**Background**

An operator flies survey and reconnaissance missions over forests, pipelines and borders. It starts from tracks and clearings, and it owns and repairs its fleet. It needs an unmanned fixed-wing aircraft that takes off and lands vertically, then cruises on its wing.

**Goals**

- Carry 4.5 kg of payload under the belly. The usual turret hangs from four M4 threads on a 64 mm circle, reaches 185 mm below that face and uses 24 V.
- Cruise at 100 km/h for at least 4 hours.
- Hover for at least 4 minutes per flight, with vertical thrust of 1.5 times the weight.
- Be rigged by two people in 20 minutes.
- Let crews change batteries, servos and motors in the field.

**Constraints**

- Take-off mass: 35 kg at most.
- Rigged size: within 4.5 m span, 2.6 m length and 0.65 m height, to stand in the field shelter.
- Packed: no piece longer than 2.1 m.
- Loads: 3 g in flight and on landing.
- Standing laden, only the landing gear may come within 50 mm of the ground.
- Electric supply for vertical flight: 52 V, to suit the operator's chargers, and at most 5.4 kW in hover.
- Weather: light rain, 0 to 40 °C in the shade.
- Volume: 100 a year. Works cost without payload: about 15,000 euros.
- The maker is a small plastics and light-metal shop. It can lay strips of glass tape by hand but can't laminate shells, and its largest printed piece is about 300 mm long.

**Design reasoning**

**Four hours decides the energy source**

At 35 kg and a lift-to-drag ratio of 9, drag is 343/9 = 38 N, or 1.06 kW at 100 km/h. Through a propeller and motor that is about 1.8 kW. Four hours take 7.2 kWh, which is some 36 kg of batteries at 0.2 kWh/kg. Batteries alone lose.

Petrol does the cruising and batteries only lift. Tilting rotors would save a separate cruise propeller, but they need bearings, locks and drives in the load path. I fix four electric lift rotors and add one petrol pusher. The nose stays free for the turret, ahead of the exhaust.

**Rotors below the wing, tail on the same booms**

Two booms, 1,310 mm apart, carry both the rotors and the tail. The tail has two fins with a stabiliser between them, and its top is at 578 mm.

The rotors are 813 mm across and 892 mm apart along each boom, so 79 mm separates their discs. Hover power rises as diameter falls: 610 mm rotors would need a third more.

In plan the front disc overlaps the wing by 63 mm and the rear one by 167 mm. Rotors on top would blow onto the wing there, so the motors hang under the booms. The price is low blades: the rear ones turn about 200 mm above the ground. So the arming plug and the ignition switch sit on the sides of the nose, ahead of the front discs and about 320 mm from the nearest blade tip. Beside the avionics they would be between the discs and only 165 mm from a tip.

**Balance with and without payload**

The midpoint between the rotors is x 998, counted aft from the nose datum. The engine sits behind, so the lift batteries go in the nose, over the turret. The tank's middle is at x 1,026, 6 mm from the main spar, so burning fuel hardly moves the balance. Payload does: 3.4 kg on top of a 1.1 kg turret, 0.68 m ahead of the balance point, moves it some 60 mm forward. Stability and trim at both ends must be worked out.

**A 4 m wing that packs**

A one-piece wing can't be packed. It splits at 160 and 760 mm from the centreline, and each inner panel keeps its boom.

- Inner panels slide onto two tubes in the pod. One latch holds each, and a plug at the root mates as the panel goes home.
- Outer panels slide in and take one M4 screw each.
- The tail slides onto two spigots, with one M3 screw each.

With the front rotors turned across their booms, the longest package is the pod with its engine, 1.86 m.

**What the root tubes carry**

I size for 40.5 kg, because the estimated mass runs over budget. At 3 g the lift on one side is 596 N, about 0.75 m outside the pod's root plate. That is 447 N m in the centre joiner, a 30 x 2.5 mm tube. Its section modulus is 1,372 mm³, so the stress is 326 MPa, against roughly 480 MPa yield for 7075-T6.

One front rotor at full thrust twists the wing by 163 N x 0.468 m = 76 N m. A milled root fitting passes this to the joiner and an incidence tube 115 mm ahead, as a couple of 663 N.

The boom tube is 28 x 1.5 mm in 6061. Its weakest section is at the 10 mm lead hole, with about 110 MPa at full thrust.

Carbon tube would be lighter. The tubes weigh about 3.4 kg, and carbon of the same sizes would save some 1.4 kg. The cost aim decided for aluminium, which the shop can also saw, drill, dowel and tap, until the mass came in.

**Skins without a laminating room**

Glass shells are beyond this maker, and injection tools for skins over a metre long can't be paid back at 100 a year. The skins are vacuum-formed from ASA in hollow tools, which make the outside accurate. Hard parts therefore stop short of the free inner side and epoxy fills the gap. Each body is parted along a plane so that its halves release.

Wing skins are 1 mm thick and would buckle if empty, so the panels are poured full of rigid foam. The pod is 1.6 mm thick over laser-cut plywood frames. Glass tape laps its seams.

ASA grows faster than aluminium by about 72 millionths per kelvin. Sun in 40 °C air may bring a skin built at 20 °C to some 60 °C while its tube stays at 40 °C; with 23 millionths per kelvin for aluminium, that is 72 x 40 + 23 x 20 = 3,340 millionths, or 3.3 mm over the metre from mid-boom to tail. Room of 2 mm would do only up to about 46 °C. Each boom skin is therefore fixed to its tube at one former only, and has 4 mm of room at the tail. Round the motor spacers and at the ends of the controller covers, about half as far from that former, it has 2 mm. The rear motors' plinths move with the skins and all but touch the spacers, so their inner edges are filed back by 2 mm there, which the model doesn't show.

Fittings are printed in PA12, without tools. The wing stub is about 390 mm long, so it is printed in two pieces. All six control surfaces are sawn from one extruded ABS section.

**Lift drives**

A rotor gives 93 N at 3,000 rpm for 3.5 N m. At 100 rpm/V the motor makes 0.0955 N m/A, so that takes 37 A from a 60 A controller. The peak of 6 N m takes 63 A, against 80 A allowed. Each motor runs on its own two ball bearings. Four long screws pass through clamps on the boom tube into its base, so a motor comes off without opening the skins.

**Pusher and starter**

A 60 cc flat twin of 4.5 kW turns a 457 mm propeller directly. It stands on four rubber mounts. A starter-generator drives the crank through a 2:1 toothed belt: 80 A x 0.056 N m/A x 2 = 9 N m. It also parks the blades level for landing.

**Control surfaces**

The aileron has 0.041 m² and a 47.5 mm chord. With a hinge coefficient of 0.4 at 473 Pa it needs 0.37 N m. The servo's continuous 0.8 N m becomes 1.2 N m through a 16 mm arm and a 24 mm horn. Full-length wires in printed tongues form the hinges.

**Two rails and hidden leads**

Two 7-cell, 12 Ah packs in series feed only the rotors, through a 200 A fuse and an arming plug. Pulling the plug stops all four. A separate 6-cell pack starts the engine and feeds the avionics. Two supplies reach the servo board, where each servo has its own fuse.

Leads run inside the wings and booms. Fuel hoses run inside the pod. The one to the carburettor passes the firewall through a brass fitting of its own, its middle 13 mm from the edge of the engine leads' passage, since a chafed lead beside a leaking hose can start a fire. In the rear bay it still touches a switch lead at the power unit and must be moved.

**Building and opening it**

The plywood skeleton is glued first and fitted with avionics, then closed by the belly and back shells. Legs, tank, turret and batteries follow, then the wing stubs, root tubes and engine. Wings, booms and tail are built separately.

Five screws open the front hatch over the batteries. The tank comes out downward through its own hatch. A control-surface servo lifts out with its lead once its rod and four cover screws are undone.

**Check against the brief**

- Take-off mass: missed. The dry budget is 25.6 kg; the pieces add up to an estimated 29.4 kg. Leads and hoses add some 1.7 kg, 0.2 kg of it for the longer way to the arming plug. That makes 40.5 kg laden. Carbon tubes alone would not close the gap. The straight tubes must still become carbon, which saves about 1 kg at a higher price. Their lay-up has to be worked out first, against twist and against crushing where one tube slides over another. Another 4.5 kg has to be found in skins, fittings, leads and lift packs. The model that follows has none of these savings; they, the fuel hose's new path and the cleared circle hold up its release.
- Payload 4.5 kg: carried at that excess mass. The mounting plate fits the turret's four threads, its 185 mm reach ends 84 mm above the ground, and the power unit gives it 24 V. Its rubber mounts are to be tested.
- Endurance: to be tested. The tank holds 8 litres, about 5.9 kg. Even at a lift-to-drag ratio of 6, 1.84 kW / 0.7 x 0.55 kg/kWh = 1.45 kg/h gives 4.1 hours. The generator's load, climb and a reserve must be added.
- Cruise at 100 km/h: lift coefficient 397/(473 x 1.06) = 0.79, but the margin to the stall isn't shown until the wing's greatest lift coefficient is known. To be flown.
- Thrust: to be tested. Four times 163 N is 1.6 times the laden weight, and about 1.5 for the more heavily loaded front pair, but the loss where the wing covers the discs isn't counted and has to be calculated. Cutting the mass to 35 kg would raise 1.6 to 1.9.
- Hover time: met by calculation with warm packs, 5.0 minutes on 80% of 622 Wh against 4 asked. Their yield at 0 °C must be measured.
- Supply: 52 V met. Hover power is missed at about 6.0 kW, because of the mass. At 35 kg it falls to 6.0 x (35/40.5)^1.5 = 4.8 kW.
- Rigged size: met, 4.00 x 2.34 x 0.58 m within 4.5 x 2.6 x 0.65 m.
- Packed length: met, 1.86 m of 2.1 m.
- Rigging time: to be tested.
- 3 g: the centre joiner passes by calculation at 326 MPa, and so do the leg bows at about 256 MPa, against 480 MPa. The other spars, and the boom tubes under tail load and in fatigue, still need their sums. Carbon tubes, glue joints and printed gear blocks are to be proof-loaded.
- Ground clearance: met. The pusher clears the ground by 66 mm unloaded, and by about 58 mm once the legs give, against 50 mm.
- Weather: gaskets and drains are provided, rain to be tested. Boom skins have 4 mm of room at the tail for a calculated 3.3 mm, but their 60 °C is an estimate, so hot sun must be tested. The stress in the wing skins, which are glued fast, is yet to be calculated.
- Field changes: met for batteries, servos and motors.
- Cost: not costed; parts and hours must be priced against 15,000 euros. Formed skins, drawn boom tubes, untooled fittings and the shared surface profile serve it; carbon tubes work against it.

Other weak spots: losing one lift rotor in hover loses the aircraft, and the front legs stand in the turret's view aft. The operator has yet to be asked about both, and about blades 200 mm above rough ground. Against a fall on people, the autopilot must keep vertical flight inside a cleared circle, its radius to be worked out.

design.py (build123d, millimetres) builds the pieces and their assembly, and ends with product, the parts list, where each made piece names the folder of its shop programs. Its other words: bodies: what moves as one, the first standing still; joins: how the copies of a body hold; joints: a tree, each at 0 in the pose drawn; loops: pins that close a linkage; couples: gears, screws, belts and cables; cables: drawn only; order: each copy with the way it comes from, and how far; show: about six seconds of the product at work; yearly: how many are made in a year; spec: the ratings, loads, sizes and flows of such a product; drives: what moves each axis; tools: tool points with their payload; balances: it walks, flies, swims or balances. Part 1 of 4:

FILE: design.py
"""Twin-boom VTOL reconnaissance drone. X runs aft, Y to starboard, Z up from the floor."""

import math
from bisect import bisect
from functools import cache
from itertools import accumulate, pairwise

from build123d import *


SEAM = 0.09  # each skin stops this short of a bonded seam
BOND = 0.1  # glue line on cut and printed faces
FILLET_GAP = 0.6  # room for epoxy between a hard part and the free side of a skin
SKIN, BOOM_WALL, POD_WALL = 1.0, 1.0, 1.6
# Wings, stabiliser and fins are poured full of rigid foam, with their skins held in the forming tools and waxed cores in the ducts
CORE = SKIN + 0.19  # this holds the nose tape and the scatter of the sheet's free side; the foam fills what is left of it
TAPE_W, TAPE_T = 20, 0.2  # glass tape in epoxy laps the seams from inside
PLY, FOAM, TIE_T = 4, 6, 2  # birch frames, routed formers of structural PVC foam, aluminium ties
CUTTER_R = 1.5  # corner left in routed notches
DOWEL_D, DOWEL_L, DOWEL_HOLE = 3, 4, 3.1  # ISO 2338 pins, set in epoxy, place and clock what sits on a tube

# Pod: rows of x, half width, belly, back
POD = [(20, 90, 260, 432), (300, 118, 234, 478), (550, 134, 212, 508), (850, 132, 196, 502), (1200, 113, 192, 448), (1450, 85, 207, 398), (1640, 62, 227, 352)]
POD_NOSE, POD_MID, POD_FULL = 150, 315, (3.0, 2.4)
POD_JOINT, POD_END = 1250, POD[-1][0]  # the shells are joined behind the wing
FRAME_X = {"nose": 200, "gear": 453, "wing": 812, "leg": 1285, "tail": 1540}
FIREWALL, TENON_Y, TENON_W = 6, 51, 8
PASSAGE, PASSAGE_R, PASSAGE_Z, GROMMET_T = (44, 40), 10, 307, 1.5  # for leads and cooling air through the firewall
FUEL_PORT = (35, 295)  # y and z of the fuel hose's own fitting in the firewall
HATCHES = {"front": (FRAME_X["nose"], FRAME_X["wing"], 80), "rear": (FRAME_X["leg"], FRAME_X["tail"], 55), "tank": (816, 1234, 88)}  # from, to, half width; the last is in the belly
HATCH_GAP, HATCH_LIFT, HATCH_WASHER_T = 0.5, 1.7, 2  # the rubber washers are squeezed by 15%
SEALED, LEDGE_W, LEDGE_R, LEDGE_T, GASKET, HATCH_PROUD = ("front", "rear"), TAPE_W / 2, 6, 4 * TAPE_T, (8, 2), 1.2  # the top hatches lie on ledges and squeeze sponge gaskets by 31%
HATCH_SCREWS = {"nose": ("front", FRAME_X["nose"], 22, (0,)), "gear": ("front", FRAME_X["gear"], 22, (-55, 55)), "wing": ("front", FRAME_X["wing"], -22, (-35, 35)),
                "leg": ("rear", FRAME_X["leg"], 22, (0,)), "tail": ("rear", FRAME_X["tail"], -22, (-28, 28)),
                "front tank": ("tank", FRAME_X["wing"], 18, (-40, 40)), "rear tank": ("tank", FRAME_X["leg"], -65, (-34, 34))}  # by lug: hatch, frame, x from the frame, y
DRAIN_D, DRAIN_X = 6, {"front": (795,), "tank": (900, 1160), "rear": (1325,)}  # at the low end of each bay
BULKHEADS = {"wing": (437, 96, 32), "leg": (391, 32, 22)}  # they shut the tank's bay, but for a slot above the tank that is puttied round the leads: z, width, height
HOSE_AT, WAIST = (12, 314), 20  # y and z of the fuel hose in the leg frame; the frames stand back this far each side of the seam, where the shells are thickest
TRAYS = {"battery": ("nose", "gear", 286, 84), "avionics": ("gear", "wing", 270, 98), "engine": ("leg", "tail", 262, 52)}  # frames, underside, half width
TAB, TAB_Y, LONGERON_W, ROOT_PLATE_Y, ROOT_TAB_Z, FRAME_GAP = 24, 32, 16, 91, 343, 0.18
ANTENNA_X, PUCK_X = 1130, 1215
PROBE_X, PITOT = 120, (4, 75)
FILLER, ARMING = (1225, 262), (110, 360)  # x and z of the fuel valve and vent, and of the arming plug and ignition switch

# Legs: frame, height of the bow's back
BOWS = {"front": ("gear", 213), "rear": ("leg", 190)}
BOW_T, BOW_R, BOW_FLAT, BOW_ANGLE, BOW_W, BOW_TIP, FOOT_R = 6, 50, 48, 47, 46, 22, 8  # 7075-T6 bends cold at eight thicknesses
GEAR_BLOCK, GEAR_SCREWS, GEAR_SLOT, GEAR_FLOOR = (50, 100, 30), (28, 50), 12, 15
KEELS, KEEL_Y, KEEL_TABS = {"front": "avionics", "rear": "engine"}, 45, (40, 130, 220)  # the tray above each pair, and its tabs from the leg frame

# Wing: rows of y, leading edge, trailing edge, thickness, camber; x counts from the main spar
SPAR_X, WING_Z, INCIDENCE = 1020, 397, 2
ROOT_Y, JOINT_Y, TAPER_Y, TIP_Y, WING_TE = 160, 760, 1740, 2000, 185
INNER_WING = [(ROOT_Y, -168, WING_TE, 48, 7), (JOINT_Y, -115, WING_TE, 43, 7)]
OUTER_WING = [INNER_WING[-1], (TAPER_Y, 8, WING_TE, 22, 2.5)]
WING_TIP = [OUTER_WING[-1], (1820, 15, 184, 20, 2.2), (1890, 17, 175, 18, 1.9), (1945, 19, 154, 15, 1.4), (1980, 25, 124, 11, 0.9), (1995, 36, 98, 7, 0.5), (TIP_Y, 48, 80, 5, 0)]
STUB = [(100, -196, 212, 68, 7), (130, -177, 193, 53, 7), INNER_WING[0]]
STUB_JOINT = 92  # the stubs are joined here to fit the printer
STUB_WEBS = [(-90, 3), (-21, 3), (21, 3), (STUB_JOINT, 10)]  # x, thickness
TE_HALF = 1.2  # half the thickness of a trailing edge
SWEPT, NOSE_GAIN = 1.8, 0.25  # a swept skin shows so many walls thick in a section at most, and gathers at the nose
MAIN_SPAR, REAR_SPAR = (0, 7, 35, 2.3), (112, 5, 14, 1.5)  # x, z, diameter, wall
CENTRE_JOINER, INCIDENCE_TUBE = (0, 7, 30, 2.5), (-115, 4.5, 28, 1.5)  # bonded in the pod; each inner wing slides onto both
CENTRE_JOINER_L, INCIDENCE_TUBE_L, REAR_SPAR_Y, FITTING_T, FITTING_X = 720, 370, 628, 8, (-134, 21)
FITTING_HUB_D, FITTING_HUB_L = 39, 16  # the root fitting's glue lap on the main spar
JOINER, OUTER_SPAR, TIP_SPAR = (0, 7, 30, 1.5), (36, 3, 20, 1.5), (62, 2, 12, 1.5)
JOINER_Y, LOCK_Y, PIN_D, PIN_L, PIN_NOSE, PLUG_L = (JOINT_Y - 242, 1000), 530, 12, 80, (10.6, 34), 24
TIE_Y = (1306, 1506)  # where the tip spar laps the outer spar
OUTER_SPAR_END, TIP_SPAR_Y = TIE_Y[1] + TIE_T + 1, (TIE_Y[0] - 6, 1886)
JOINER_RIB_Y, JOINER_RIB_T, JOINER_RIB_EYES = 985, 8, (33, 24)  # its middle, its glue lap, and its diameters round the joiner and the outer spar
CABLE_X, CABLE_Z, CABLE_D = 40, 6.5, 20
ROOT_PLUG_D, ROOT_PLUG_L = 28, 20  # mates as the wing slides home
LATCH, LATCH_X, LATCH_Z, LATCH_SCREWS, LATCH_BLOCK = (20, 64, 7), 66, 19, (-14, 34), 44

# Booms: rows of x, half width, underside, top
BOOM_Y, BOOM_NOSE, BOOM_FULL = 655, 45, 2.9
BOOM = [(438, 22, 312, 357), (550, 28, 313, 375), (700, 28, 324, 383), (850, 28, 326, 379), (1100, 28, 321, 376), (1280, 28, 297, 369), (1420, 28, 264, 357), (1500, 28, 265, 351), (1610, 27, 275, 344), (1750, 25, 272, 334), (1980, 22, 263, 320)]
CONE = [BOOM[-1], (2020, 20, 266, 317), (2055, 16, 274, 309), (2080, 11, 286, 298)]
CONE_END, CONE_WALL = 2062, 1.5  # the cone stops short of a feather edge on the fin
TUBE_D, TUBE_WALL, TUBE_R, TUBE_X, TUBE_Z = 28, 1.5, 250, (520, 1150, 1390, BOOM[-1][0] - 2), (346, 294)
ROTOR_X = {"front": 552, "rear": 1444}
ROTOR_ANGLE = {("front", -1): 22, ("front", 1): 60, ("rear", -1): -3, ("rear", 1): -5}
ROTOR_D, ROTOR_PCD, MOTOR_D, MOTOR_H, MOTOR_PCD = 813, 23, 92, 36, 50
BOLT = round(MOTOR_PCD / 2 * math.sqrt(0.5), 2)  # half pitch of the motor and clamp screws
CLAMP_W, CLAMP_H, CLAMP_T, CLAMP_R, CLAMP_SLIT, CLAMP_BORE = 45, 10, 10, 17, 3, TUBE_D + 0.06
SPACER_D, SPACER_L, MOTOR_PLATE_D, MOTOR_PLATE_T, PLINTH_H = 8, 34, 80, 2, 38
SADDLE_X, SADDLE_ENDS, SADDLE_T, SADDLE_SEAT, SADDLE_THREAD = (965, 1105), (-72, 126), 8, TUBE_Z[0] + CLAMP_H + SPACER_L, 12
DROP_X, DROP_D, LEAD_BUSH_D = 1061, 28, 10  # where the leads go down into the boom
ESC, ESC_AT = (72, 26, 13), {"front": 690, "rear": 1530}
ESC_SEAT, ESC_SCREW_Y, ESC_SCREW_Z, ESC_OPENING, ESC_SILL = TUBE_D / 2 + 2, 18, 4, 90, {"front": 370, "rear": 332}
CRADLE_L, CRADLE_T, OUTLET_D, OUTLET_PITCH = 50, 9, 11, 20  # the rotor below draws air in at the cover, over the controller and out underneath
FORMER_X, GROWTH = (800, 1700, 1900, 1005), 4  # only the last former is fast on the tube, so that the skins can grow with heat, by this much at the tail
SPIGOT_D, SPIGOT_WALL, SPIGOT_L, SPIGOT_IN, SPIGOT_LOCK = 14, 3, 125, 40, 2093
SPIGOT_END, TAIL_PLUG_L = TUBE_X[-1] + SPIGOT_L, 6

# Tail: fin rows of z, leading edge, trailing edge, thickness, camber
FIN = [(145, 2160, 2292, 5, 0), (150, 2118, 2290, 9, 0), (165, 2078, 2284, 14, 0), (200, 2034, 2273, 20, 0), (250, 2002, 2264, 25, 0), (295, 1996, 2262, 27, 0), (330, 2005, 2272, 27, 0),
       (400, 2048, 2298, 26, 0), (470, 2091, 2323, 25, 0), (540, 2138, 2349, 21, 0), (562, 2162, 2357, 15, 0), (574, 2195, 2361, 9, 0), (578, 2225, 2362, 5, 0)]
FIN_BLOCK_T, BARREL, BARREL_X, FIN_NOTCH_X = 14, 20, (1992, 2110), 2030
FIN_BLOCK = [(2032, 274.1), (2110, 274.1), (2110, 314), (2140, 378), (2140, 404), (2167, 404), (2167, 385), (2188, 385), (2188, 408), (2172, 418.1), (2092, 418.1), (2032, 320)]
STAB_X, STAB_Z, STAB_CHORD, STAB_T, STAB_Y, STAB_SOCKET = 2070, 395, 172, 22, 612, 20
STAB = [(-STAB_Y, 0, STAB_CHORD, STAB_T, 0), (STAB_Y, 0, STAB_CHORD, STAB_T, 0)]
STAB_SPAR, STAB_SCREWS, STAB_CABLE = (32, 0, 14, 1), (54, 108), 88.5

# Control surfaces share one hollow section, which a profile maker extrudes to order
FLAP_CHORD, FLAP_T, FLAP_SLOPE, FLAP_WALL, WIRE_D, HINGE_GAP, HINGE_SPAR_T, END_GAP = 47.5, 14, 7, 0.9, 3, 1, 3, 1.5
FLAPS = {"aileron": (862, 4, -150), "elevator": (608, 3, 170), "rudder": (238, 2, 0)}  # length, hinges, servo box from the middle
AILERON_Y, AILERON_Z, AILERON_DROOP, RUDDER_AT, RUDDER_RAKE = 1302, 3.5, 4.2, (2260.5, 436), 20
TONGUE_T, TONGUE_SLOT, TONGUE_H, TONGUE_INSET = 3, 3.6, 5, 40
SERVO, SERVO_AT, SERVO_SHAFT, SERVO_BOX, BOX_R, BOX_RIM, COVER_T = (36, 32, 13), (-54, 13, 1), 9, (50, 56, 16), 4, 1.2, 1.5
BOX_X, COVER_Z, LEAD_X, LEAD_SLOT, COVER_SCREWS = -48, 9, -36, 9, (40, 46)
TRAVEL = {"aileron": 20, "elevator": 25, "rudder": 25, "throttle": 37.5}  # each way
COVER_TILT = {"aileron": 3, "elevator": 2, "rudder": 3}
ARM, HORN, ROD_L, ARM_Y, ARM_T, EYE_T, BALL_D = 16, 24, 54, 1.5, 3, 4, 3.4

# Engine
CRANK_Z, PUSHER_PCD, ENGINE_BOLTS = 295, 29, 70
PUSHER_D, PUSHER_PITCH = 457, 406  # 18 x 16 inch, 66 clear of the floor
ISOLATOR, ISOLATOR_STUD, TEE_NUT_D, STANDOFF_D, STANDOFF_L = (20, 15), 8, 6.5, 12, 24
ENGINE_X = POD_END + BOND + FIREWALL + ISOLATOR[1] + STANDOFF_L  # back of the engine's mounting plate
CYLINDER_X, HUB_X, HUB_THREAD, PULLEY_W, PUSHER_T = 50, 132, 11, 19, 22
PUSHER_BOSS_D, PUSHER_BOSS_L = 44, 12  # on the crank pulley, it holds the blades off the generator's pulley
PUSHER_X = HUB_X + PULLEY_W + PUSHER_BOSS_L
GENERATOR_Z, GENERATOR_D, GENERATOR_L, BRACKET_X, BRACKET_T = 63.7, 50, 72, 108, 4
PULLEY_TEETH, PINION_TEETH, BELT_T, BELT_W, BELT_SET = 32, 16, 1.5, 15, 3  # HTD 5M; the generator slides by BELT_SET to tension the belt
PULLEY_D, PINION_D = (round(5 * teeth / math.pi - 1.14, 1) for teeth in (PULLEY_TEETH, PINION_TEETH))
GROOVE_R, GROOVE_DEEP, GROOVE_FLARE, TOOTH_R, TEETH_W = 1.6, 2.2, 6, 0.5, 17.5  # the HTD 5M pulley groove
NOSE_D, BRACKET_R, PINION_HUB = 40, 32, 10
BRACKET_PCD, GENERATOR_PCD, THROTTLE_Z, THROTTLE_Y, THROTTLE_SEAT = 52, 30, 243, -12, 8

# Equipment
CAMERA_X, CAMERA_Z, CAMERA_BALL, CAMERA_NECK, CAMERA_PCD, DAMPER, DAMPER_PITCH, CAMERA_PLATE_T = 345, 140, 56, 80, 64, (15, 15), 100, 2
BATTERY, BATTERY_X, PAD_T = (195, 76, 66), 325, 4
TANK, TANK_X, TANK_Z, TANK_R, TANK_WALL = (360, 170, 150), 1026, 301, 30, 3
NECK_AT, NECK_D, NECK_H, NECK_R, BUNG_D = (126, -32), 30, 14, 6, 25  # on top, above the fuel
TANK_TOP, BAR_W, BAR_SLOT = TANK_Z + TANK[2] / 2, 44, (66, 74)  # the tank hangs under two bars, and comes out downward
STRAP_W, STRAP_T, STRAP_X = 20, 1.5, {"battery": (250, 365), "tank": (TANK_X - 80, TANK_X + 80)}
BOARDS = {"power": ((90, 130), (755, 0)), "servo": ((90, 70), (640, 48))}  # size, place
BOARD_T, BOARD_POST, BOARD_EDGE, XT60_PITCH = 1.6, 10, 5, 7.2
PLUGS = {"power": {"plus": (-28, -18), "minus": (-28, 18), "sense": (-28, -46), ("front", -1): (26, -20), ("front", 1): (26, 20), ("rear", -1): (26, -44), ("rear", 1): (26, 44)},
         "servo": {"main": (-36, 12), "backup": (-36, -12), "5 V": (-14, -28), "signals": (12, -28), **{n: (32, 7.5 * n - 22.5) for n in range(7)}}}  # middles on the boards
UNITS = {"Autopilot": ((90, 50, 26), "avionics", (640, -38)), "Data radio": ((90, 62, 22), "avionics", (520, -48)), "Backup battery": ((105, 50, 36), "avionics", (520, 50)),
         "Power unit": ((100, 72, 34), "engine", (1355, 0)), "Ignition": ((64, 44, 26), "engine", (1470, 12)),
         "Lift fuse": ((56, 22, 24), "avionics", (640, -77)), "Backup fuse": ((56, 22, 24), "avionics", (520, 87)), "Standby regulator": ((45, 26, 14), "avionics", (740, 82))}  # size, tray, place

WING = Pos(SPAR_X, 0, WING_Z) * Rot(0, INCIDENCE, 0)
STAB_AT = Pos(STAB_X, 0, STAB_Z)
ENGINE = Pos(ENGINE_X, 0, CRANK_Z)
UPRIGHT = Rot(90, 0, 0)  # stands a boom's or fin's parting plane on edge
SIDES = {-1: "left", 1: "right"}
LOW = (Align.CENTER, Align.CENTER, Align.MIN)
HIGH = (Align.CENTER, Align.CENTER, Align.MAX)
CUT, KEEP = Mode.SUBTRACT, Mode.INTERSECT


# ---------------------------------------------------------------- lofted bodies
def blend(rows, count):
    """Rows at even steps, on curves that pass through the given ones and never overshoot them."""
    steps = [math.hypot(b[0] - a[0], max(abs(v - u) for u, v in zip(a[1:], b[1:]))) for a, b in pairwise(rows)]
    rates = [[(v - u) / h for u, v in zip(a, b)] for (a, b), h in zip(pairwise(rows), steps)]
    slopes = [rates[0], *([2 * p * q / (p + q) if p * q > 0 else 0 for p, q in zip(a, b)] for a, b in pairwise(rates)), rates[-1]]
    out = []
    for i in range(count):
        s, k = i * sum(steps) / (count - 1), 0
        while k < len(steps) - 1 and s > steps[k]:
            s, k = s - steps[k], k + 1
        t, h = s / steps[k], steps[k]
        out.append(tuple((1 + 2 * t) * (1 - t) ** 2 * a + t * (1 - t) ** 2 * h * p + t * t * (3 - 2 * t) * b + t * t * (t - 1) * h * q for a, b, p, q in zip(rows[k], rows[k + 1], slopes[k], slopes[k + 1])))
    return out


def row_at(rows, s):
    """The row at station s, on the straight line between its neighbours."""
    k = min(max(bisect([r[0] for r in rows], s), 1), len(rows) - 1)
    a, b = rows[k - 1], rows[k]
    return tuple(u + (v - u) * (s - a[0]) / (b[0] - a[0]) for u, v in zip(a, b))


def arch(x, y0, y1, high, full, lean=0.03):
    """Half a full oval across X, from y1 over its crown to y0; its sides lean in for draft."""
    y, half, lean = (y0 + y1) / 2, (y1 - y0) / 2, lean * abs(high)
    turns = [k * math.pi / 400 for k in range(401)]
    rise = [abs(math.sin(t)) ** (2 / full) if 0 < k < 400 else 0 for k, t in enumerate(turns)]
    fine = [Vector(x, y + (half - lean * r) * math.copysign(abs(math.cos(t)) ** (2 / full), math.cos(t)), high * r) for t, r in zip(turns, rise)]
    run = [0, *accumulate((b - a).length for a, b in pairwise(fine))]
    spots = [(bisect(run, s := run[-1] * k / 12) - 1, s) for k in range(1, 12)]
    points = [fine[0], *(fine[i] + (fine[i + 1] - fine[i]) * ((s - run[i]) / (run[i + 1] - run[i])) for i, s in spots), fine[-1]]
    ways = [Vector(0, -lean, way * high).normalized() * (run[-1] / 12) for way in (1, -1)]
    return Edge.make_spline(points, ways, parameters=list(range(13)), scale=False)


def hull_rows(rows, nose, wall, count):
    """Rows (x, y0, y1, z0, z1) with a domed nose, drawn in by the wall."""
    if nose:
        x, y0, y1, z0, z1 = rows[0]
        y, half = (y0 + y1) / 2, (y1 - y0) / 2
        rows = [(x + nose * (1 - math.sqrt(1 - f * f)), y - half * f, y + half * f, z0 * f, z1 * f) for f in (0.12, 0.25, 0.4, 0.55, 0.7, 0.82, 0.9, 0.96)] + rows[1:]
    rows, out = blend(rows, count), []
    for k, r in enumerate(rows):
        a, b = rows[max(k - 1, 0)], rows[min(k + 1, count - 1)]
        slopes = [math.atan2(b[i] - a[i], b[0] - a[0]) * (-1) ** i for i in range(1, 5)]
        lean = sum(slopes) / 4 if k < count - 1 else 0
        out.append((r[0] + wall * math.sin(lean), *(r[i] - (-1) ** i * wall * (1 - math.sin(lean) * math.sin(s)) / math.cos(s) for i, s in enumerate(slopes, 1))))
    return out


def hull(rows, full):
    """A smooth solid along X, parted at z = 0; full: how square it is above and below."""
    return Solid.make_loft([Wire([arch(x, y0, y1, z1, full[0]), arch(x, y0, y1, z0, full[1])]) for x, y0, y1, z0, z1 in rows])


@cache
def pod_rows(wall=0):
    return hull_rows([(x, -w, w, low - POD_MID, top - POD_MID) for x, w, low, top in POD], POD_NOSE, wall, 48)


@cache
def pod_body(wall=0):
    return Pos(0, 0, POD_MID) * hull(pod_rows(wall), POD_FULL)


@cache
def boom_body(wall=0):
    """Lying on its side: y is the height."""
    return hull(hull_rows([(x, low, top, -w, w) for x, w, low, top in BOOM], BOOM_NOSE, wall, 70), (BOOM_FULL,) * 2)


def foil_point(row, u, side):
    """Chord position and height of a four-digit aerofoil with its greatest camber at 40%."""
    _, le, te, thick, camber = row
    half = 5 * thick * (0.2969 * math.sqrt(u) - 0.126 * u - 0.3516 * u**2 + 0.2843 * u**3 - 0.1036 * u**4) + TE_HALF * u
    return le + (te - le) * u, half + side * camber * (1 - ((u - 0.4) / (0.4 if u < 0.4 else 0.6)) ** 2)


def foil_line(row, side, wall=0, near=None):
    """The upper (1) or lower (-1) line of a section; wall draws it in, by more where the rows near it lean."""
    points = []
    for k in range(17):
        u = (1 - math.cos(math.pi * k / 32)) * (1 - wall / (row[2] - row[1]))
        (x, h), (x2, h2) = foil_point(row, u, side), foil_point(row, u + 1e-6, side)
        slope = math.atan2(h2 - h, x2 - x) if k else math.pi / 2
        deep = wall * (1 + NOSE_GAIN * math.sin(slope) ** 2)
        if near:
            (xa, ha), (xb, hb) = (foil_point(r, u, side) for r in near)
            deep *= min(math.hypot(1, ((xb - xa) * math.sin(slope) - (hb - ha) * math.cos(slope)) / (near[1][0] - near[0][0])), SWEPT)
        x, h = x + deep * math.sin(slope), h - deep * math.cos(slope)
        points.append((max(x, points[-1][0] + 0.1 * k) if k else x, row[0], side * max(h, min(0.15 * k, 0.3))))
    return points


def foil_wire(row, wall=0, near=None):
    upper, lower = (foil_line(row, side, wall, near) for side in (1, -1))
    return Wire([Edge.make_spline(upper[::-1] + lower[1:], parameters=list(range(33))), Edge.make_line(lower[-1], upper[-1])])


def foil_wires(rows, wall):
    wires = []
    for k, (y, le, te, *rest) in enumerate(rows):
        a, b = rows[max(k - 1, 0)], rows[min(k + 1, len(rows) - 1)]
        nose, tail = (wall * max(math.hypot(1, (b[i] - a[i]) / (b[0] - a[0])) - most, 0) for i, most in ((1, SWEPT), (2, 1)))
        wires.append(foil_wire((y, le + nose, te - tail, *rest), wall, (a, b)))
    return wires


def foil(rows, wall=0):
    """A wing body along Y, or the room inside it."""
    return Solid.make_loft(foil_wires(rows, wall))


def span(rows, y0, y1):
    return [row_at(rows, y) for y in (y0, (y0 + y1) / 2, y1)]


def closed(rows, wall, start=True):
    """The rows of a room that ends one wall inside the tips."""
    first, last = rows[0][0] + wall * start, rows[-1][0] - wall
    return [row_at(rows, first), *(r for r in rows if first + 0.3 < r[0] < last - 0.3), row_at(rows, last)]


TIP_ROWS, FIN_ROWS = blend(WING_TIP, 20), blend(FIN, 48)


@cache
def outer_wing_body(wall=0, start=JOINT_Y):
    rows = span(OUTER_WING, start, TAPER_Y)[:2] + closed(TIP_ROWS, wall, False)
    wires = foil_wires(rows, wall)
    faces = [f for part in (Solid.make_loft(wires[:3]), Solid.make_loft(wires[2:])) for f in part.faces() if f.bounding_box().size.Y > 1 or abs(f.center().Y - TAPER_Y) > 1]
    return Solid(Shell(faces))


@cache
def fin_body(wall=0):
    """Lying on its side: y is the height."""
    return foil(closed(FIN_ROWS, wall), wall)


# ---------------------------------------------------------------- features
X, Y, Z = Vector(1, 0, 0), Vector(0, 1, 0), Vector(0, 0, 1)
FAR = 3000


def block(x0, x1, y0, y1, z0, z1, mode=Mode.ADD):
    (x0, x1), (y0, y1), (z0, z1) = sorted((x0, x1)), sorted((y0, y1)), sorted((z0, z1))
    with Locations((x0, y0, z0)):
        Box(x1 - x0, y1 - y0, z1 - z0, align=Align.MIN, mode=mode)


def boss(at, along, d, length, mode=Mode.ADD):
    with Locations(aim(at, along)):
        Cylinder(d / 2, length, align=LOW, mode=mode)


def drill(holes):
    """Holes as (mouth, direction, diameter, depth)."""
    for hole in holes:
        boss(*hole, mode=CUT)


def aim(at, along):
    return Plane(Vector(at), z_dir=Vector(along)).location


def spot(place, x=0, y=0, z=0):
    return (place * Pos(x, y, z)).position


def way(place, x, y, z):
    return spot(place, x, y, z) - place.position


def across(x):
    return Plane.YZ.offset(x)


def chordwise(y):
    """Sketched in x and z at this y; its normal is -y."""
    return Plane.XZ.offset(-y)


def grid(dx, dy):
    return [(i * dx / 2, j * dy / 2) for i in (-1, 1) for j in (-1, 1)]


def ring(pcd):
    return grid(*(pcd * math.sqrt(0.5),) * 2)


def cut_through(body, plane):
    """The body's section, in the plane's own coordinates."""
    return plane.to_local_coords((body & Face.make_rect(2 * FAR, 2 * FAR, plane)).faces()[0])


def common(faces):
    return (faces[0] & faces[1]).faces()[0]


def window(place, long, wide, radius=CUTTER_R):
    """An opening that the router cuts: its middle, angle, sizes and corner radius, seen along z."""
    along = way(place, 1, 0, 0)
    return place.position.X, place.position.Y, math.degrees(math.atan2(along.Y, along.X)), long, wide, radius


def rout(windows, z=0):
    for x, y, angle, long, wide, radius in windows:
        with BuildSketch(Plane.XY.offset(z), mode=Mode.PRIVATE) as opening, Locations((x, y)):
            RectangleRounded(long, wide, radius, rotation=angle)
        extrude(opening.sketch, FAR / 10, both=True, mode=CUT)


def skin(body, room, side, windows=(), holes=(), parting=0, ends=(-FAR, FAR), hand=1):
    """One formed half of a hollow body, routed and drilled; hand = -1 mirrors it about XZ."""
    body, room = (shape if hand > 0 else shape.mirror(Plane.XZ) for shape in (body, room))
    with BuildPart() as part:
        add(body)
        block(*ends, -FAR, FAR, parting + side * SEAM, side * FAR, KEEP)
        rout(windows, parting)
        add(room, mode=CUT)
        drill(holes)
    return part.part


def tube(d, wall, length, holes=()):
    """Sawn from tube or rod, along Y from 0."""
    with BuildPart() as part:
        with BuildSketch(Plane.XZ):
            Circle(d / 2)
            if wall:
                Circle(d / 2 - wall, mode=CUT)
        extrude(amount=-length)
        drill(holes)
    return part.part


def turned(outline, holes=()):
    """A round piece about Z from its (radius, z) outline."""
    with BuildPart() as part:
        with BuildSketch(Plane.XZ):
            Polygon(*outline, align=None)
        revolve(axis=Axis.Z)
        drill(holes)
    return part.part


def bush(d, bore, length, edge=0.4):
    return [(bore / 2, 0), (d / 2 - edge, 0), (d / 2, edge), (d / 2, length - edge), (d / 2 - edge, length), (bore / 2, length)]


def disc(d, thick, bore, pcd, hole):
    with BuildPart() as part:
        with BuildSketch():
            Circle(d / 2)
            Circle(bore / 2, mode=CUT)
            with Locations(*ring(pcd)):
                Circle(hole / 2, mode=CUT)
        extrude(amount=thick)
    return part.part


# ---------------------------------------------------------------- pod
@cache
def on_pod(at, toward, wall=0):
    """Where a line from this point meets the pod's outside; z stands square on the skin."""
    point, normal = min([hit for face in pod_body(wall).faces() for hit in face.find_intersection_points(Axis(at, toward))], key=lambda hit: (hit[0] - Vector(at)).length)
    normal = normal if normal.dot(Vector(toward)) < 0 else -normal
    return Plane(point, x_dir=X - normal * normal.X, z_dir=normal).location


def on_back(x, y=0, wall=0):
    return on_pod((x, y, 600), (0, 0, -1), wall)


def on_flank(side, x, z):
    return on_pod((x, side * 200, z), (0, -side, 0))


def into(place, d, depth=8):
    return spot(place, 0, 0, 3), way(place, 0, 0, -1), d, depth


def on_belly(x, y=0):
    return on_pod((x, y, 0), (0, 0, 1))


def hatch_side(part):
    return 1 if part in SEALED else -1


def hatch_body(part, wall=0):
    return pod_body(wall - HATCH_PROUD * (part in SEALED))


def hatch_window(part, grow, radius=CUTTER_R):
    x0, x1, half = HATCHES[part]
    return window(Pos((x0 + x1) / 2, 0), x1 - x0 + 2 * grow, 2 * (half + grow), radius)


def hatch_screws(lug):
    part, x, reach, ys = HATCH_SCREWS[lug]
    return [on_back(x + reach, y, -HATCH_PROUD) if part in SEALED else on_belly(x + reach, y) for y in ys]


def drains(part):
    return [into(on_belly(x), DRAIN_D) for x in DRAIN_X[part]]


ROOT_WAYS = [(x, z, d + 1) for x, z, d, _ in (CENTRE_JOINER, INCIDENCE_TUBE)] + [(CABLE_X, CABLE_Z, CABLE_D)]


def pod_shell_cuts(part, side):
    """Routed windows and drilled holes of the front or rear shell, above (1) or below (-1)."""
    if side < 0:
        windows, holes = [window(Pos(FRAME_X[BOWS[part][0]], 0), *(v + 2 * BOND for v in GEAR_BLOCK[:2]), 4)], drains(part)
        if part == "front":
            windows += [window(Pos(CAMERA_X, 0), *(CAMERA_NECK + 8,) * 2, CAMERA_NECK / 2 + 3), hatch_window("tank", HATCH_GAP)]
            holes += [into(on_flank(s, *FILLER), d) for s, d in ((-1, 12), (1, 8))]
            holes += [(on_belly(CAMERA_X + x, y).position - Z * 4, Z, 8, 10) for x, y in grid(DAMPER_PITCH, DAMPER_PITCH)]  # for the driver, to the dampers' screws
        return windows, holes
    windows = [hatch_window(part, HATCH_GAP)]
    if part == "rear":
        return windows, []
    holes = [(spot(WING, x, s * 140, z), Y * -s, d, 40) for x, z, d in ROOT_WAYS for s in SIDES]
    return windows, holes + [into(on_back(x), 8) for x in (PROBE_X, ANTENNA_X, PUCK_X)] + [into(on_flank(s, *ARMING), 16) for s in SIDES]


def pod_shell_ends(part):
    return (0, POD_JOINT - SEAM) if part == "front" else (POD_JOINT + SEAM, FAR)


def make_pod_shell(part, side):
    return skin(pod_body(), pod_body(POD_WALL), side, *pod_shell_cuts(part, side), POD_MID, pod_shell_ends(part))


def make_pod_tape(side):  # two plies, along the waist (0), or across the joint above (1) or below (-1) it
    half = TAPE_W / 2
    with BuildPart() as tape:
        add(pod_body(POD_WALL + 0.15))
        if side:
            block(POD_JOINT - half, POD_JOINT + half - 1, -FAR, FAR, POD_MID + side * (half + BOND), side * FAR, KEEP)
        else:
            block(0, POD_END - 1, -FAR, FAR, POD_MID - half, POD_MID + half, KEEP)
        add(pod_body(POD_WALL + 0.15 + 2 * TAPE_T), mode=CUT)
    return tape.part


def hatch_holes(part):
    return [into(place, 4.5) for lug, row in HATCH_SCREWS.items() if row[0] == part for place in hatch_screws(lug)] + drains(part) * (part not in SEALED)


def make_hatch(part):
    x0, x1, half = HATCHES[part]
    with BuildPart() as hatch:
        add(hatch_body(part))
        block(x0, x1, -half, half, POD_MID, hatch_side(part) * FAR, KEEP)
        add(hatch_body(part, POD_WALL), mode=CUT)
        drill(hatch_holes(part))
    return hatch.part


LEDGE = (POD_WALL + FRAME_GAP, POD_WALL + FRAME_GAP + LEDGE_T)  # its faces, below the outside of the pod


def hatch_rim(part, outer, inner, top, bottom):
    """A frame that follows the pod's back: its edges from the hatch's edge, and its faces below the outside."""
    x0, x1, half = HATCHES[part]
    with BuildPart() as rim:
        add(pod_body(top))
        block(x0 - outer, x1 + outer, -half - outer, half + outer, POD_MID, FAR, KEEP)
        if inner:
            rout([hatch_window(part, inner, LEDGE_R)], POD_MID)
        add(pod_body(bottom), mode=CUT)
    return rim.part


def make_hatch_ledge(part):  # four plies of tape, laid half on the shell and half on a waxed pad in the forming tool
    return hatch_rim(part, LEDGE_W, -LEDGE_W, *LEDGE)


def make_hatch_gasket(part):
    return hatch_rim(part, -1, -1 - GASKET[0], LEDGE[0] - GASKET[1], LEDGE[0])


def make_hatch_lug(name):  # on a frame, or on the rear gear block
    part, x, reach, _ = HATCH_SCREWS[name]
    side, up, clear = math.copysign(1, reach), hatch_side(part), (GEAR_BLOCK[0] if name == "rear tank" else PLY) / 2 + BOND
    posts = [place * Pos(0, 0, -POD_WALL - HATCH_LIFT) for place in hatch_screws(name)]
    top, half = posts[0].position.Z, abs(posts[0].position.Y) + 10
    with BuildPart() as lug:
        block(x + side * clear, x + reach + side * 8, -half, half, top - up * 21, top - up * 13)
        if part not in SEALED:  # forked, to let the tank pass
            block(x + side * (clear + 9), x + reach + side * 8, 20 - half, half - 20, 0, FAR, CUT)
        for post in posts:
            boss(post.position, way(post, 0, 0, -1), 14, 17)
        drill([(post.position, way(post, 0, 0, -1), d, depth) for post in posts for d, depth in ((5, 8.5), (4.4, 12))])
    return lug.part


def make_frame(name):
    x = FRAME_X[name]
    outline, relieved = (common([cut_through(pod_body(wall + FRAME_GAP), across(x + dx)) for dx in (-PLY / 2, PLY / 2)]) for wall in (POD_WALL, LEDGE[1]))
    hatch = next(HATCHES[part][2] for part in SEALED if HATCHES[part][0] <= x <= HATCHES[part][1])
    box = outline.bounding_box()
    trays = [z + PLY / 2 for first, last, z, _ in TRAYS.values() if name in (first, last)]
    seats = [z + GEAR_BLOCK[2] - GEAR_SLOT for frame, z in BOWS.values() if frame == name]
    low = max(trays + seats) + 12
    wide, high = min(box.size.X - 2 * LONGERON_W - 22, 2 * ROOT_PLATE_Y - 22), box.max.Y - 30 - low
    with BuildPart() as frame:
        with BuildSketch(across(x - PLY / 2)):
            add(outline)
            with Locations((0, POD_MID)):
                Rectangle(FAR, 2 * WAIST, mode=CUT)
                Rectangle(2 * (hatch + LEDGE_W + HATCH_GAP), FAR, align=(Align.CENTER, Align.MIN), mode=CUT)
            add(relieved)
            z, wide, high = BULKHEADS.get(name, (low + high / 2, wide, high))
            with Locations((0, z)):
                RectangleRounded(wide, high, min(wide, high) * (0.2 if name in BULKHEADS else 0.42), mode=CUT)
            if name == "leg":
                with Locations(HOSE_AT):
                    Circle(3, mode=CUT)
            if name == "gear":
                with Locations((0, sum(trays) / 2)):
                    Circle(5, mode=CUT)  # for the camera's lead
            with Locations(*[(s * TAB_Y, z) for s in SIDES for z in trays]):
                Rectangle(TAB + 2 * BOND, PLY + 2 * BOND, mode=CUT)
            with Locations(*[(s * (longeron_y(x)[1] + 20 - BOND), POD_MID) for s in SIDES]):
                Rectangle(40, PLY + 2 * BOND, mode=CUT)
            if name in BULKHEADS:
                with Locations(*[(s * (ROOT_PLATE_Y + PLY / 2), ROOT_TAB_Z) for s in SIDES]):
                    Rectangle(PLY + 2 * BOND, TAB + 2 * BOND, mode=CUT)
            for z in seats:
                with Locations((0, z + BOND)):
                    Rectangle(GEAR_BLOCK[1] + 2 * BOND, 60, align=(Align.CENTER, Align.MAX), mode=CUT)
        extrude(amount=PLY)
    return frame.part


def longeron_y(x):
    """Outer and inner edge of the starboard longeron; the inner one is level where it crosses a frame."""
    outer = row_at(pod_rows(POD_WALL + FILLET_GAP), x)[2] - 0.3
    return outer, round(outer - LONGERON_W)


def make_longeron():
    stations = [FRAME_X["nose"] - 12 + (POD_END - FRAME_X["nose"] + 12) * k / 40 for k in range(41)]
    inner = [(POD_END, longeron_y(POD_END)[1])] + [(x + dx, longeron_y(x)[1]) for x in reversed(FRAME_X.values()) for dx in (12, -12)]
    with BuildPart() as longeron:
        with BuildSketch(Plane.XY.offset(-PLY / 2)):
            with BuildLine():
                edge = Spline(*[(x, longeron_y(x)[0]) for x in stations])
                Polyline(edge @ 1, *sorted(inner + [(x, longeron_y(x)[1]) for x in (320, 620, 1000, 1150, 1410)], reverse=True), edge @ 0)
            make_face()
            with Locations((POD_END, TENON_Y)):
                Rectangle(2 * (FIREWALL + BOND), TENON_W)
        extrude(amount=PLY, dir=Z)
    return longeron.part


def make_root_plate():  # carries the spars' lift into the frames
    x0, x1 = FRAME_X["wing"] + PLY / 2 + BOND, FRAME_X["leg"] - PLY / 2 - BOND
    outline = cut_through(pod_body(POD_WALL + FILLET_GAP), chordwise(ROOT_PLATE_Y + PLY))
    with BuildPart() as plate:
        with BuildSketch(chordwise(PLY / 2)):
            add(outline)
            with Locations((x0, POD_MID + 12)):
                Rectangle(x1 - x0, 200, align=Align.MIN, mode=KEEP)
            with Locations(((x0 + x1) / 2, ROOT_TAB_Z)):
                Rectangle(x1 - x0 + 2 * (PLY + BOND), TAB)
            for x, z, d in (seat(CENTRE_JOINER), seat(INCIDENCE_TUBE), (CABLE_X, CABLE_Z, CABLE_D + 4)):
                with Locations((spot(WING, x, 0, z).X, spot(WING, x, 0, z).Z)):
                    Circle(d / 2, mode=CUT)
            with Locations(*[(x, TANK_TOP + PLY / 2) for x in STRAP_X["tank"]]):
                Rectangle(TAB + 2 * BOND, PLY + 2 * BOND, mode=CUT)
            with Locations((1195, 358)):
                SlotOverall(110, 28, mode=CUT)
        extrude(amount=PLY)
    return plate.part


def board_posts(name):
    (long, wide), (x, y) = BOARDS[name]
    return [(x + dx, y + dy) for dx, dy in grid(long - 2 * BOARD_EDGE, wide - 2 * BOARD_EDGE)]


def make_tray(name):
    first, last, z, half = TRAYS[name]
    middle, long = (FRAME_X[first] + FRAME_X[last]) / 2, FRAME_X[last] - FRAME_X[first]
    with BuildPart() as tray:
        with BuildSketch(Plane.XY.offset(z)):
            with Locations((middle, 0)):
                Rectangle(long - PLY - 2 * BOND, 2 * half)
                with GridLocations(0, 2 * TAB_Y, 1, 2):
                    Rectangle(long + PLY, TAB)
            if name in KEELS.values():
                with Locations(*[(FRAME_X[first] + x, s * KEEL_Y) for x in KEEL_TABS for s in SIDES]):
                    Rectangle(TAB + 2 * BOND, PLY + 2 * BOND, mode=CUT)
            if name == "battery":
                with Locations(*[(CAMERA_X + x, y) for x, y in grid(DAMPER_PITCH, DAMPER_PITCH)]):
                    Circle(4.5 / 2, mode=CUT)
                with Locations((CAMERA_X, 0), *[(CAMERA_X + x, y) for x, y in ring(CAMERA_PCD)]):
                    Circle(5, mode=CUT)  # for the driver
                with Locations(*[(x, s * (BATTERY[1] + 1.5)) for x in STRAP_X[name] for s in SIDES]):
                    Rectangle(STRAP_W + 2, 4, mode=CUT)
            if name == "avionics":
                with Locations(*board_posts("power"), *board_posts("servo")):
                    Circle(3.4 / 2, mode=CUT)
                with Locations((580, 0)):
                    SlotOverall(190, 20, mode=CUT)
                with Locations(BOARDS["power"][1]):
                    RectangleRounded(*(size - 30 for size in BOARDS["power"][0]), 12, mode=CUT)
        extrude(amount=PLY)
    return tray.part


def make_firewall():
    outline = cut_through(pod_body(), across(POD_END - BOND))
    with BuildPart() as wall:
        with BuildSketch(across(POD_END + BOND)):
            add(outline)
            with Locations((0, CRANK_Z)):
                with GridLocations(ENGINE_BOLTS, ENGINE_BOLTS, 2, 2):
                    Circle(TEE_NUT_D / 2, mode=CUT)
            with Locations((0, PASSAGE_Z)):
                RectangleRounded(*PASSAGE, PASSAGE_R, mode=CUT)
            with Locations(FUEL_PORT):
                Circle(3 + BOND, mode=CUT)
            with Locations(*[(s * TENON_Y, POD_MID) for s in SIDES]):
                Rectangle(TENON_W + 4 * BOND, PLY + 4 * BOND, mode=CUT)
        extrude(amount=FIREWALL)
    return wall.part


def make_gear_block():
    (long, wide, high), slot = GEAR_BLOCK, PLY / 2 + BOND
    with BuildPart() as part:
        with BuildSketch():
            RectangleRounded(long, wide, 4)
        extrude(amount=high)
        block(-slot, slot, -wide, wide, high - GEAR_SLOT, high, CUT)
        for s in SIDES:
            block(s * 5, s * (long / 2 - 3), -KEEL_Y - slot, KEEL_Y + slot, GEAR_FLOOR, high, CUT)
            block(0, long, s * KEEL_Y - slot, s * KEEL_Y + slot, GEAR_FLOOR, high, CUT)
        drill([((x, y, 0), Z, d, depth) for x, y in grid(*GEAR_SCREWS) for d, depth in ((6, 10.5), (5.4, 15))])
    return part.part


def make_keel(name):  # takes the legs' drag from the gear block into the tray and the next frame
    first, last, top, _ = TRAYS[KEELS[name]]
    x0, x1 = FRAME_X[first] + PLY / 2 + BOND, FRAME_X[last] - PLY / 2 - BOND
    heel, foot = FRAME_X[first] + GEAR_BLOCK[0] / 2, BOWS[name][1] + GEAR_FLOOR + BOND
    with BuildPart() as keel:
        with BuildSketch(chordwise(PLY / 2)):
            Polygon((x0, foot), (heel, foot), (heel, foot + 8), (x1, top - 14), (x1, top - BOND), (x0, top - BOND), align=None)
            with Locations(*[(FRAME_X[first] + x, top) for x in KEEL_TABS]):
                Rectangle(TAB, 2 * PLY)
        extrude(amount=PLY)
    return keel.part


def leg(name):
    """The start of the starboard leg on the bow's middle plane, y running down it, and the leg's length."""
    angle, radius = math.radians(BOW_ANGLE), BOW_R + BOW_T / 2
    drop = BOW_T / 2 + radius * (1 - math.cos(angle))
    return Pos(0, BOW_FLAT + radius * math.sin(angle), -drop) * Rot(-BOW_ANGLE, 0, 0), (BOWS[name][1] - drop - FOOT_R) / math.sin(angle)


def bow_leg(length):
    return [(-BOW_W / 2, 0), (BOW_W / 2, 0), (BOW_TIP / 2, length - 20), (BOW_TIP / 2, length), (-BOW_TIP / 2, length), (-BOW_TIP / 2, length - 20)]


def make_bow(name):
    start, length = leg(name)
    with BuildPart() as bow:
        block(-BOW_W / 2, BOW_W / 2, 0, BOW_FLAT, -BOW_T, 0)
        revolve(bow.faces().sort_by(Axis.Y)[-1], Axis((0, BOW_FLAT, -BOW_T - BOW_R), -X), BOW_ANGLE)
        with BuildSketch(Plane(start)):
            Polygon(*bow_leg(length), align=None)
        extrude(amount=BOW_T / 2, both=True)
        mirror(about=Plane.XZ)
        drill([((x, y, 0), -Z, 5.5, BOW_T) for x, y in grid(*GEAR_SCREWS)])
    return bow.part


def tank_body(wall=0):
    top = TANK[2] / 2 - wall
    with BuildPart() as body:
        Box(*(v - 2 * wall for v in TANK))
        fillet(body.edges(), TANK_R - wall)
        boss((*NECK_AT, top), Z, NECK_D - 2 * wall, NECK_H)
        root, mouth = (edge for edge in body.edges().filter_by(GeomType.CIRCLE).sort_by(Axis.Z) if edge.is_closed)
        fillet(mouth, NECK_R - wall)
        fillet(root, NECK_R - TANK_WALL + wall)
    return body.part


TANK_PORT = ((*NECK_AT, TANK[2] / 2 + NECK_H + 1), -Z, BUNG_D, NECK_H + 6)


def make_tank():  # 8 litres
    with BuildPart() as tank:
        add(tank_body())
        add(tank_body(TANK_WALL), mode=CUT)
        drill([TANK_PORT])
    return tank.part


def make_tank_bar():  # spans the root plates; a strap goes through its slots and round the tank
    with BuildPart() as bar:
        with BuildSketch():
            Rectangle(BAR_W, 2 * (ROOT_PLATE_Y - BOND))
            Rectangle(TAB, 2 * (ROOT_PLATE_Y + PLY))
            with GridLocations(0, sum(BAR_SLOT), 1, 2):
                Rectangle(STRAP_W + 2, BAR_SLOT[1] - BAR_SLOT[0], mode=CUT)
        extrude(amount=PLY)
    return bar.part


def make_battery_pad():
    with BuildPart() as pad:
        with BuildSketch():
            RectangleRounded(BATTERY[0], 2 * BATTERY[1] - 4, 8)
            with Locations(*[(CAMERA_X - BATTERY_X + x, y) for x, y in grid(DAMPER_PITCH, DAMPER_PITCH) + ring(CAMERA_PCD)]):
                Circle(6, mode=CUT)  # for the driver, to the dampers' and the camera's screws
        extrude(amount=PAD_T)
    return pad.part


def make_camera_plate():
    with BuildPart() as plate:
        with BuildSketch():
            RectangleRounded(DAMPER_PITCH + 18, DAMPER_PITCH + 18, 9)
            Circle(16, mode=CUT)
            with Locations(*grid(DAMPER_PITCH, DAMPER_PITCH), *ring(CAMERA_PCD)):
                Circle(4.5 / 2, mode=CUT)
            with PolarLocations(DAMPER_PITCH / 2 - 7, 4):
                SlotOverall(54, 18, rotation=90, mode=CUT)
        extrude(amount=CAMERA_PLATE_T)
    return plate.part


def make_board(name):
    long, wide = BOARDS[name][0]
    with BuildPart() as board:
        with BuildSketch():
            Rectangle(long, wide)
            with GridLocations(long - 2 * BOARD_EDGE, wide - 2 * BOARD_EDGE, 2, 2):
                Circle(3.2 / 2, mode=CUT)
        extrude(amount=BOARD_T)
    return board.part


# ---------------------------------------------------------------- control surfaces
HINGE_X = {"aileron": WING_TE - FLAP_CHORD, "elevator": STAB_CHORD - FLAP_CHORD}
SPAR_BACK = -FLAP_T / 2 - HINGE_GAP  # from the hinge line to the hinge spar


def hinge(kind, side):
    """The middle of a hinge line in its skin's coordinates: x aft, y along it, z toward the servo cover."""
    if kind == "aileron":
        return Pos(HINGE_X[kind], side * AILERON_Y, AILERON_Z) * Rot(180, 0, 0)
    if kind == "elevator":
        return Pos(HINGE_X[kind], side * (STAB_Y - END_GAP - FLAPS[kind][0] / 2), 0) * Rot(180, 0, 0)
    return Pos(*RUDDER_AT) * Rot(0, 0, -RUDDER_RAKE) * Rot(90 - 90 * side, 0, 0)


def servo_station(kind, side):
    """On the hinge line beside the servo box, turned so that the cover lies flush."""
    return hinge(kind, side) * Pos(0, -side * FLAPS[kind][2], 0) * Rot(0, COVER_TILT[kind], 0)


def flap_notch(kind, side):
    depth = 2 * FLAP_CHORD
    return window(hinge(kind, side) * Pos(SPAR_BACK - HINGE_SPAR_T - BOND + depth / 2, 0), depth, FLAPS[kind][0] + 2 * END_GAP)


def servo_window(kind, side):
    return window(servo_station(kind, side) * Pos(BOX_X, 0, COVER_Z - 1), SERVO_BOX[0] + 0.3, SERVO_BOX[1] + 0.3, BOX_R + 0.15)


def tongue_stations(kind):
    length, count, _ = FLAPS[kind]
    return [(length - 2 * TONGUE_INSET) * (k / (count - 1) - 0.5) for k in range(count)]


def flank(x, inset=0):
    """Half the control surface's thickness at x behind the hinge."""
    return (FLAP_T / 2 - inset - x * math.sin(math.radians(FLAP_SLOPE))) / math.cos(math.radians(FLAP_SLOPE))


def flap_section():
    def outline(inset):
        end = FLAP_CHORD - 8 * inset
        with BuildSketch(mode=Mode.PRIVATE) as shape:
            with BuildLine():
                nose = CenterArc((0, 0), FLAP_T / 2 - inset, 90 - FLAP_SLOPE, 180 + 2 * FLAP_SLOPE)
                Polyline(nose @ 1, (end, -flank(end, inset)), (end, flank(end, inset)), nose @ 0)
            make_face()
        return shape.sketch

    outer, inner = outline(0), outline(FLAP_WALL)
    with BuildSketch(mode=Mode.PRIVATE) as section:
        add(outer)
        add(inner, mode=CUT)
        Rectangle(FLAP_WALL, FLAP_T - FLAP_WALL)
        Circle(WIRE_D / 2 + 1.1)
        Circle(WIRE_D / 2 + 0.05, mode=CUT)
    return section.sketch


def flap_slots(kind):
    """Square to the flank that lies on the router's table."""
    return [window(Pos(-3, y), 18, TONGUE_SLOT) for y in tongue_stations(kind)]


def make_flap(kind):
    section = flap_section()
    with BuildPart() as flap:
        with BuildSketch(Plane.XZ):
            add(section)
        extrude(amount=FLAPS[kind][0] / 2, both=True)
        with BuildSketch(Plane(Rot(0, -FLAP_SLOPE, 0))):
            for x, y, _, long, wide, radius in flap_slots(kind):
                with Locations((x, y)):
                    RectangleRounded(long, wide, radius)
        extrude(amount=FLAP_T, both=True, mode=CUT)
    return flap.part


def make_hinge_wire(kind):
    return tube(WIRE_D, 0, FLAPS[kind][0])


def make_hinge_spar(kind):  # closes the skins ahead of the surface
    rows = {"aileron": OUTER_WING, "elevator": STAB, "rudder": FIN_ROWS}[kind]
    half = STAB_Y if kind == "elevator" else FLAPS[kind][0] / 2 - BOND
    place = Pos(HINGE_X[kind], 0) if kind == "elevator" else hinge(kind, 1) * Rot(180 * (kind == "aileron"), 0, 0)
    edges = {1: [], -1: []}
    for k in range(7 if kind == "rudder" else 2):
        y = half * (k / (3 if kind == "rudder" else 0.5) - 1)
        at = spot(place, SPAR_BACK - HINGE_SPAR_T, y)
        row = row_at(rows, at.Y)
        for side, edge in edges.items():
            edge.append((y, side * foil_point(row, (at.X - row[1]) / (row[2] - row[1]), side)[1] - at.Z))
    middles = [hinge(kind, s).position.Y for s in SIDES] if kind == "elevator" else [0]
    with BuildPart() as spar:
        with BuildSketch(across(SPAR_BACK - HINGE_SPAR_T)):
            Polygon(*edges[-1], *edges[1][::-1], align=None)
            with Locations(*[(m + y, 0) for m in middles for y in tongue_stations(kind)]):
                Rectangle(TONGUE_T + 2 * BOND, TONGUE_H + 2 * BOND, mode=CUT)
        extrude(amount=HINGE_SPAR_T)
    return spar.part


def make_hinge_tongue():
    with BuildPart() as tongue:
        with BuildSketch(Plane.XZ):
            Circle(4)
            with Locations((SPAR_BACK + BOND, 0)):
                Rectangle(-SPAR_BACK - BOND, 8, align=(Align.MIN, Align.CENTER))
                Polygon((0, TONGUE_H / 2), (-8, TONGUE_H / 2), (-9, 1.5), (-9, -1.5), (-8, -TONGUE_H / 2), (0, -TONGUE_H / 2), align=None)
            Circle(WIRE_D / 2 + 0.15, mode=CUT)
        extrude(amount=TONGUE_T / 2, both=True)
    return tongue.part

LINK_Y = SERVO_AT[1] + ARM_Y  # inner face of arm and horn
ARM_SLOT = (25, ARM_T + 1.6)


def make_servo_box():
    long, wide, deep = SERVO_BOX
    x, y, z = SERVO_AT
    with BuildPart() as box:
        with BuildSketch(Plane.XY.offset(COVER_Z)), Locations((BOX_X, 0)):
            RectangleRounded(long, wide, BOX_R)
        extrude(amount=-deep)
        with BuildSketch(Plane.XY.offset(COVER_Z)), Locations((BOX_X, 0)):
            RectangleRounded(long - 2 * BOX_RIM, wide - 2 * BOX_RIM, BOX_R - BOX_RIM)
        extrude(amount=-COVER_T, mode=CUT)
        block(x - SERVO_SHAFT - 0.15, x - SERVO_SHAFT + SERVO[0] + 0.15, y - SERVO[1] - 0.15, y + 0.15, z - SERVO[2] / 2, COVER_Z, CUT)
        block(x - 12, x + 12, y, LINK_Y + ARM_T + 2, z - SERVO[2] / 2, COVER_Z, CUT)
        block(LEAD_X - LEAD_SLOT / 2, LEAD_X + LEAD_SLOT / 2, -wide, wide, z - 3, COVER_Z - COVER_T, CUT)  # the lead and its plug lift out with the servo
        for s in SIDES:
            block(BOX_X - 16, LEAD_X - LEAD_SLOT / 2 - 1.5, s * (wide / 2 - 7), s * (wide / 2 - 1.5), z - SERVO[2] / 2, COVER_Z, CUT)
        drill([((BOX_X + dx, dy, COVER_Z), -Z, 1.8, 12) for dx, dy in grid(*COVER_SCREWS)])
    return box.part


def make_servo_cover():
    with BuildPart() as cover:
        with BuildSketch(Plane.XY.offset(COVER_Z - COVER_T)):
            with Locations((BOX_X, 0)):
                RectangleRounded(*(v - 2 * BOX_RIM - 0.4 for v in SERVO_BOX[:2]), BOX_R - BOX_RIM)
                with GridLocations(*COVER_SCREWS, 2, 2):
                    Circle(1.2, mode=CUT)
            with Locations((SERVO_AT[0], LINK_Y + ARM_T / 2)):
                RectangleRounded(*ARM_SLOT, 1, mode=CUT)
        extrude(amount=COVER_T)
    return cover.part


def make_horn():
    with BuildPart() as horn:
        with BuildSketch(chordwise(LINK_Y + ARM_T / 2)):
            Polygon((1, flank(1) + BOND), (36, flank(36) + BOND), (36, flank(36) + 1.6), (1, flank(1) + 1.6), align=None)
        extrude(amount=9, both=True)
        with BuildSketch(chordwise(LINK_Y + ARM_T)):
            Polygon((7, flank(7) + 1), (26, flank(26) + 1), (2.2, HORN + 2.7), (-3, HORN - 1.8), align=None)
            with Locations((0, HORN)):
                Circle(3.5)
                Circle(1.1, mode=CUT)
        extrude(amount=ARM_T)
    return horn.part


# ---------------------------------------------------------------- wing
SKIN_START = {"inner": ROOT_Y + PLY + 2 * BOND, "outer": JOINT_Y + PLY + 2 * BOND}
INNER_END = JOINT_Y - PLY - 2 * BOND


def wing_skin_cuts(panel, side, hand):
    if panel == "outer":
        return [flap_notch("aileron", hand)] + [servo_window("aileron", hand)] * (side < 0), []
    if side > 0:
        return [window(Pos(LATCH_X, hand * ROOT_Y), LATCH[0] + 2.2, 2 * LATCH_BLOCK + 2 * BOND)], [((0, hand * LOCK_Y, 40), -Z, 9, 20)]
    up = way(WING.inverse(), 0, 0, 1)
    return [], [(spot(WING.inverse(), x, hand * y, SADDLE_SEAT - 15), up, d, 20) for x, y, d in [(x, BOOM_Y + s * BOLT, 9) for x in SADDLE_X for s in SIDES] + [(DROP_X, BOOM_Y, DROP_D)]]


def make_wing_skin(panel, side, hand):
    start = SKIN_START[panel]
    if panel == "outer":
        body, room = outer_wing_body(0, start), outer_wing_body(SKIN, start - 1)
    else:
        body, room = foil(span(INNER_WING, start, INNER_END)), foil(span(INNER_WING, start - 1, INNER_END + 1), SKIN)
    return skin(body, room, side, *wing_skin_cuts(panel, side, hand), hand=hand)


def foil_face(rows, y, wall):
    return chordwise(y).to_local_coords(Face(foil_wire(row_at(rows, y), wall, (row_at(rows, y - 1), row_at(rows, y + 1)))))
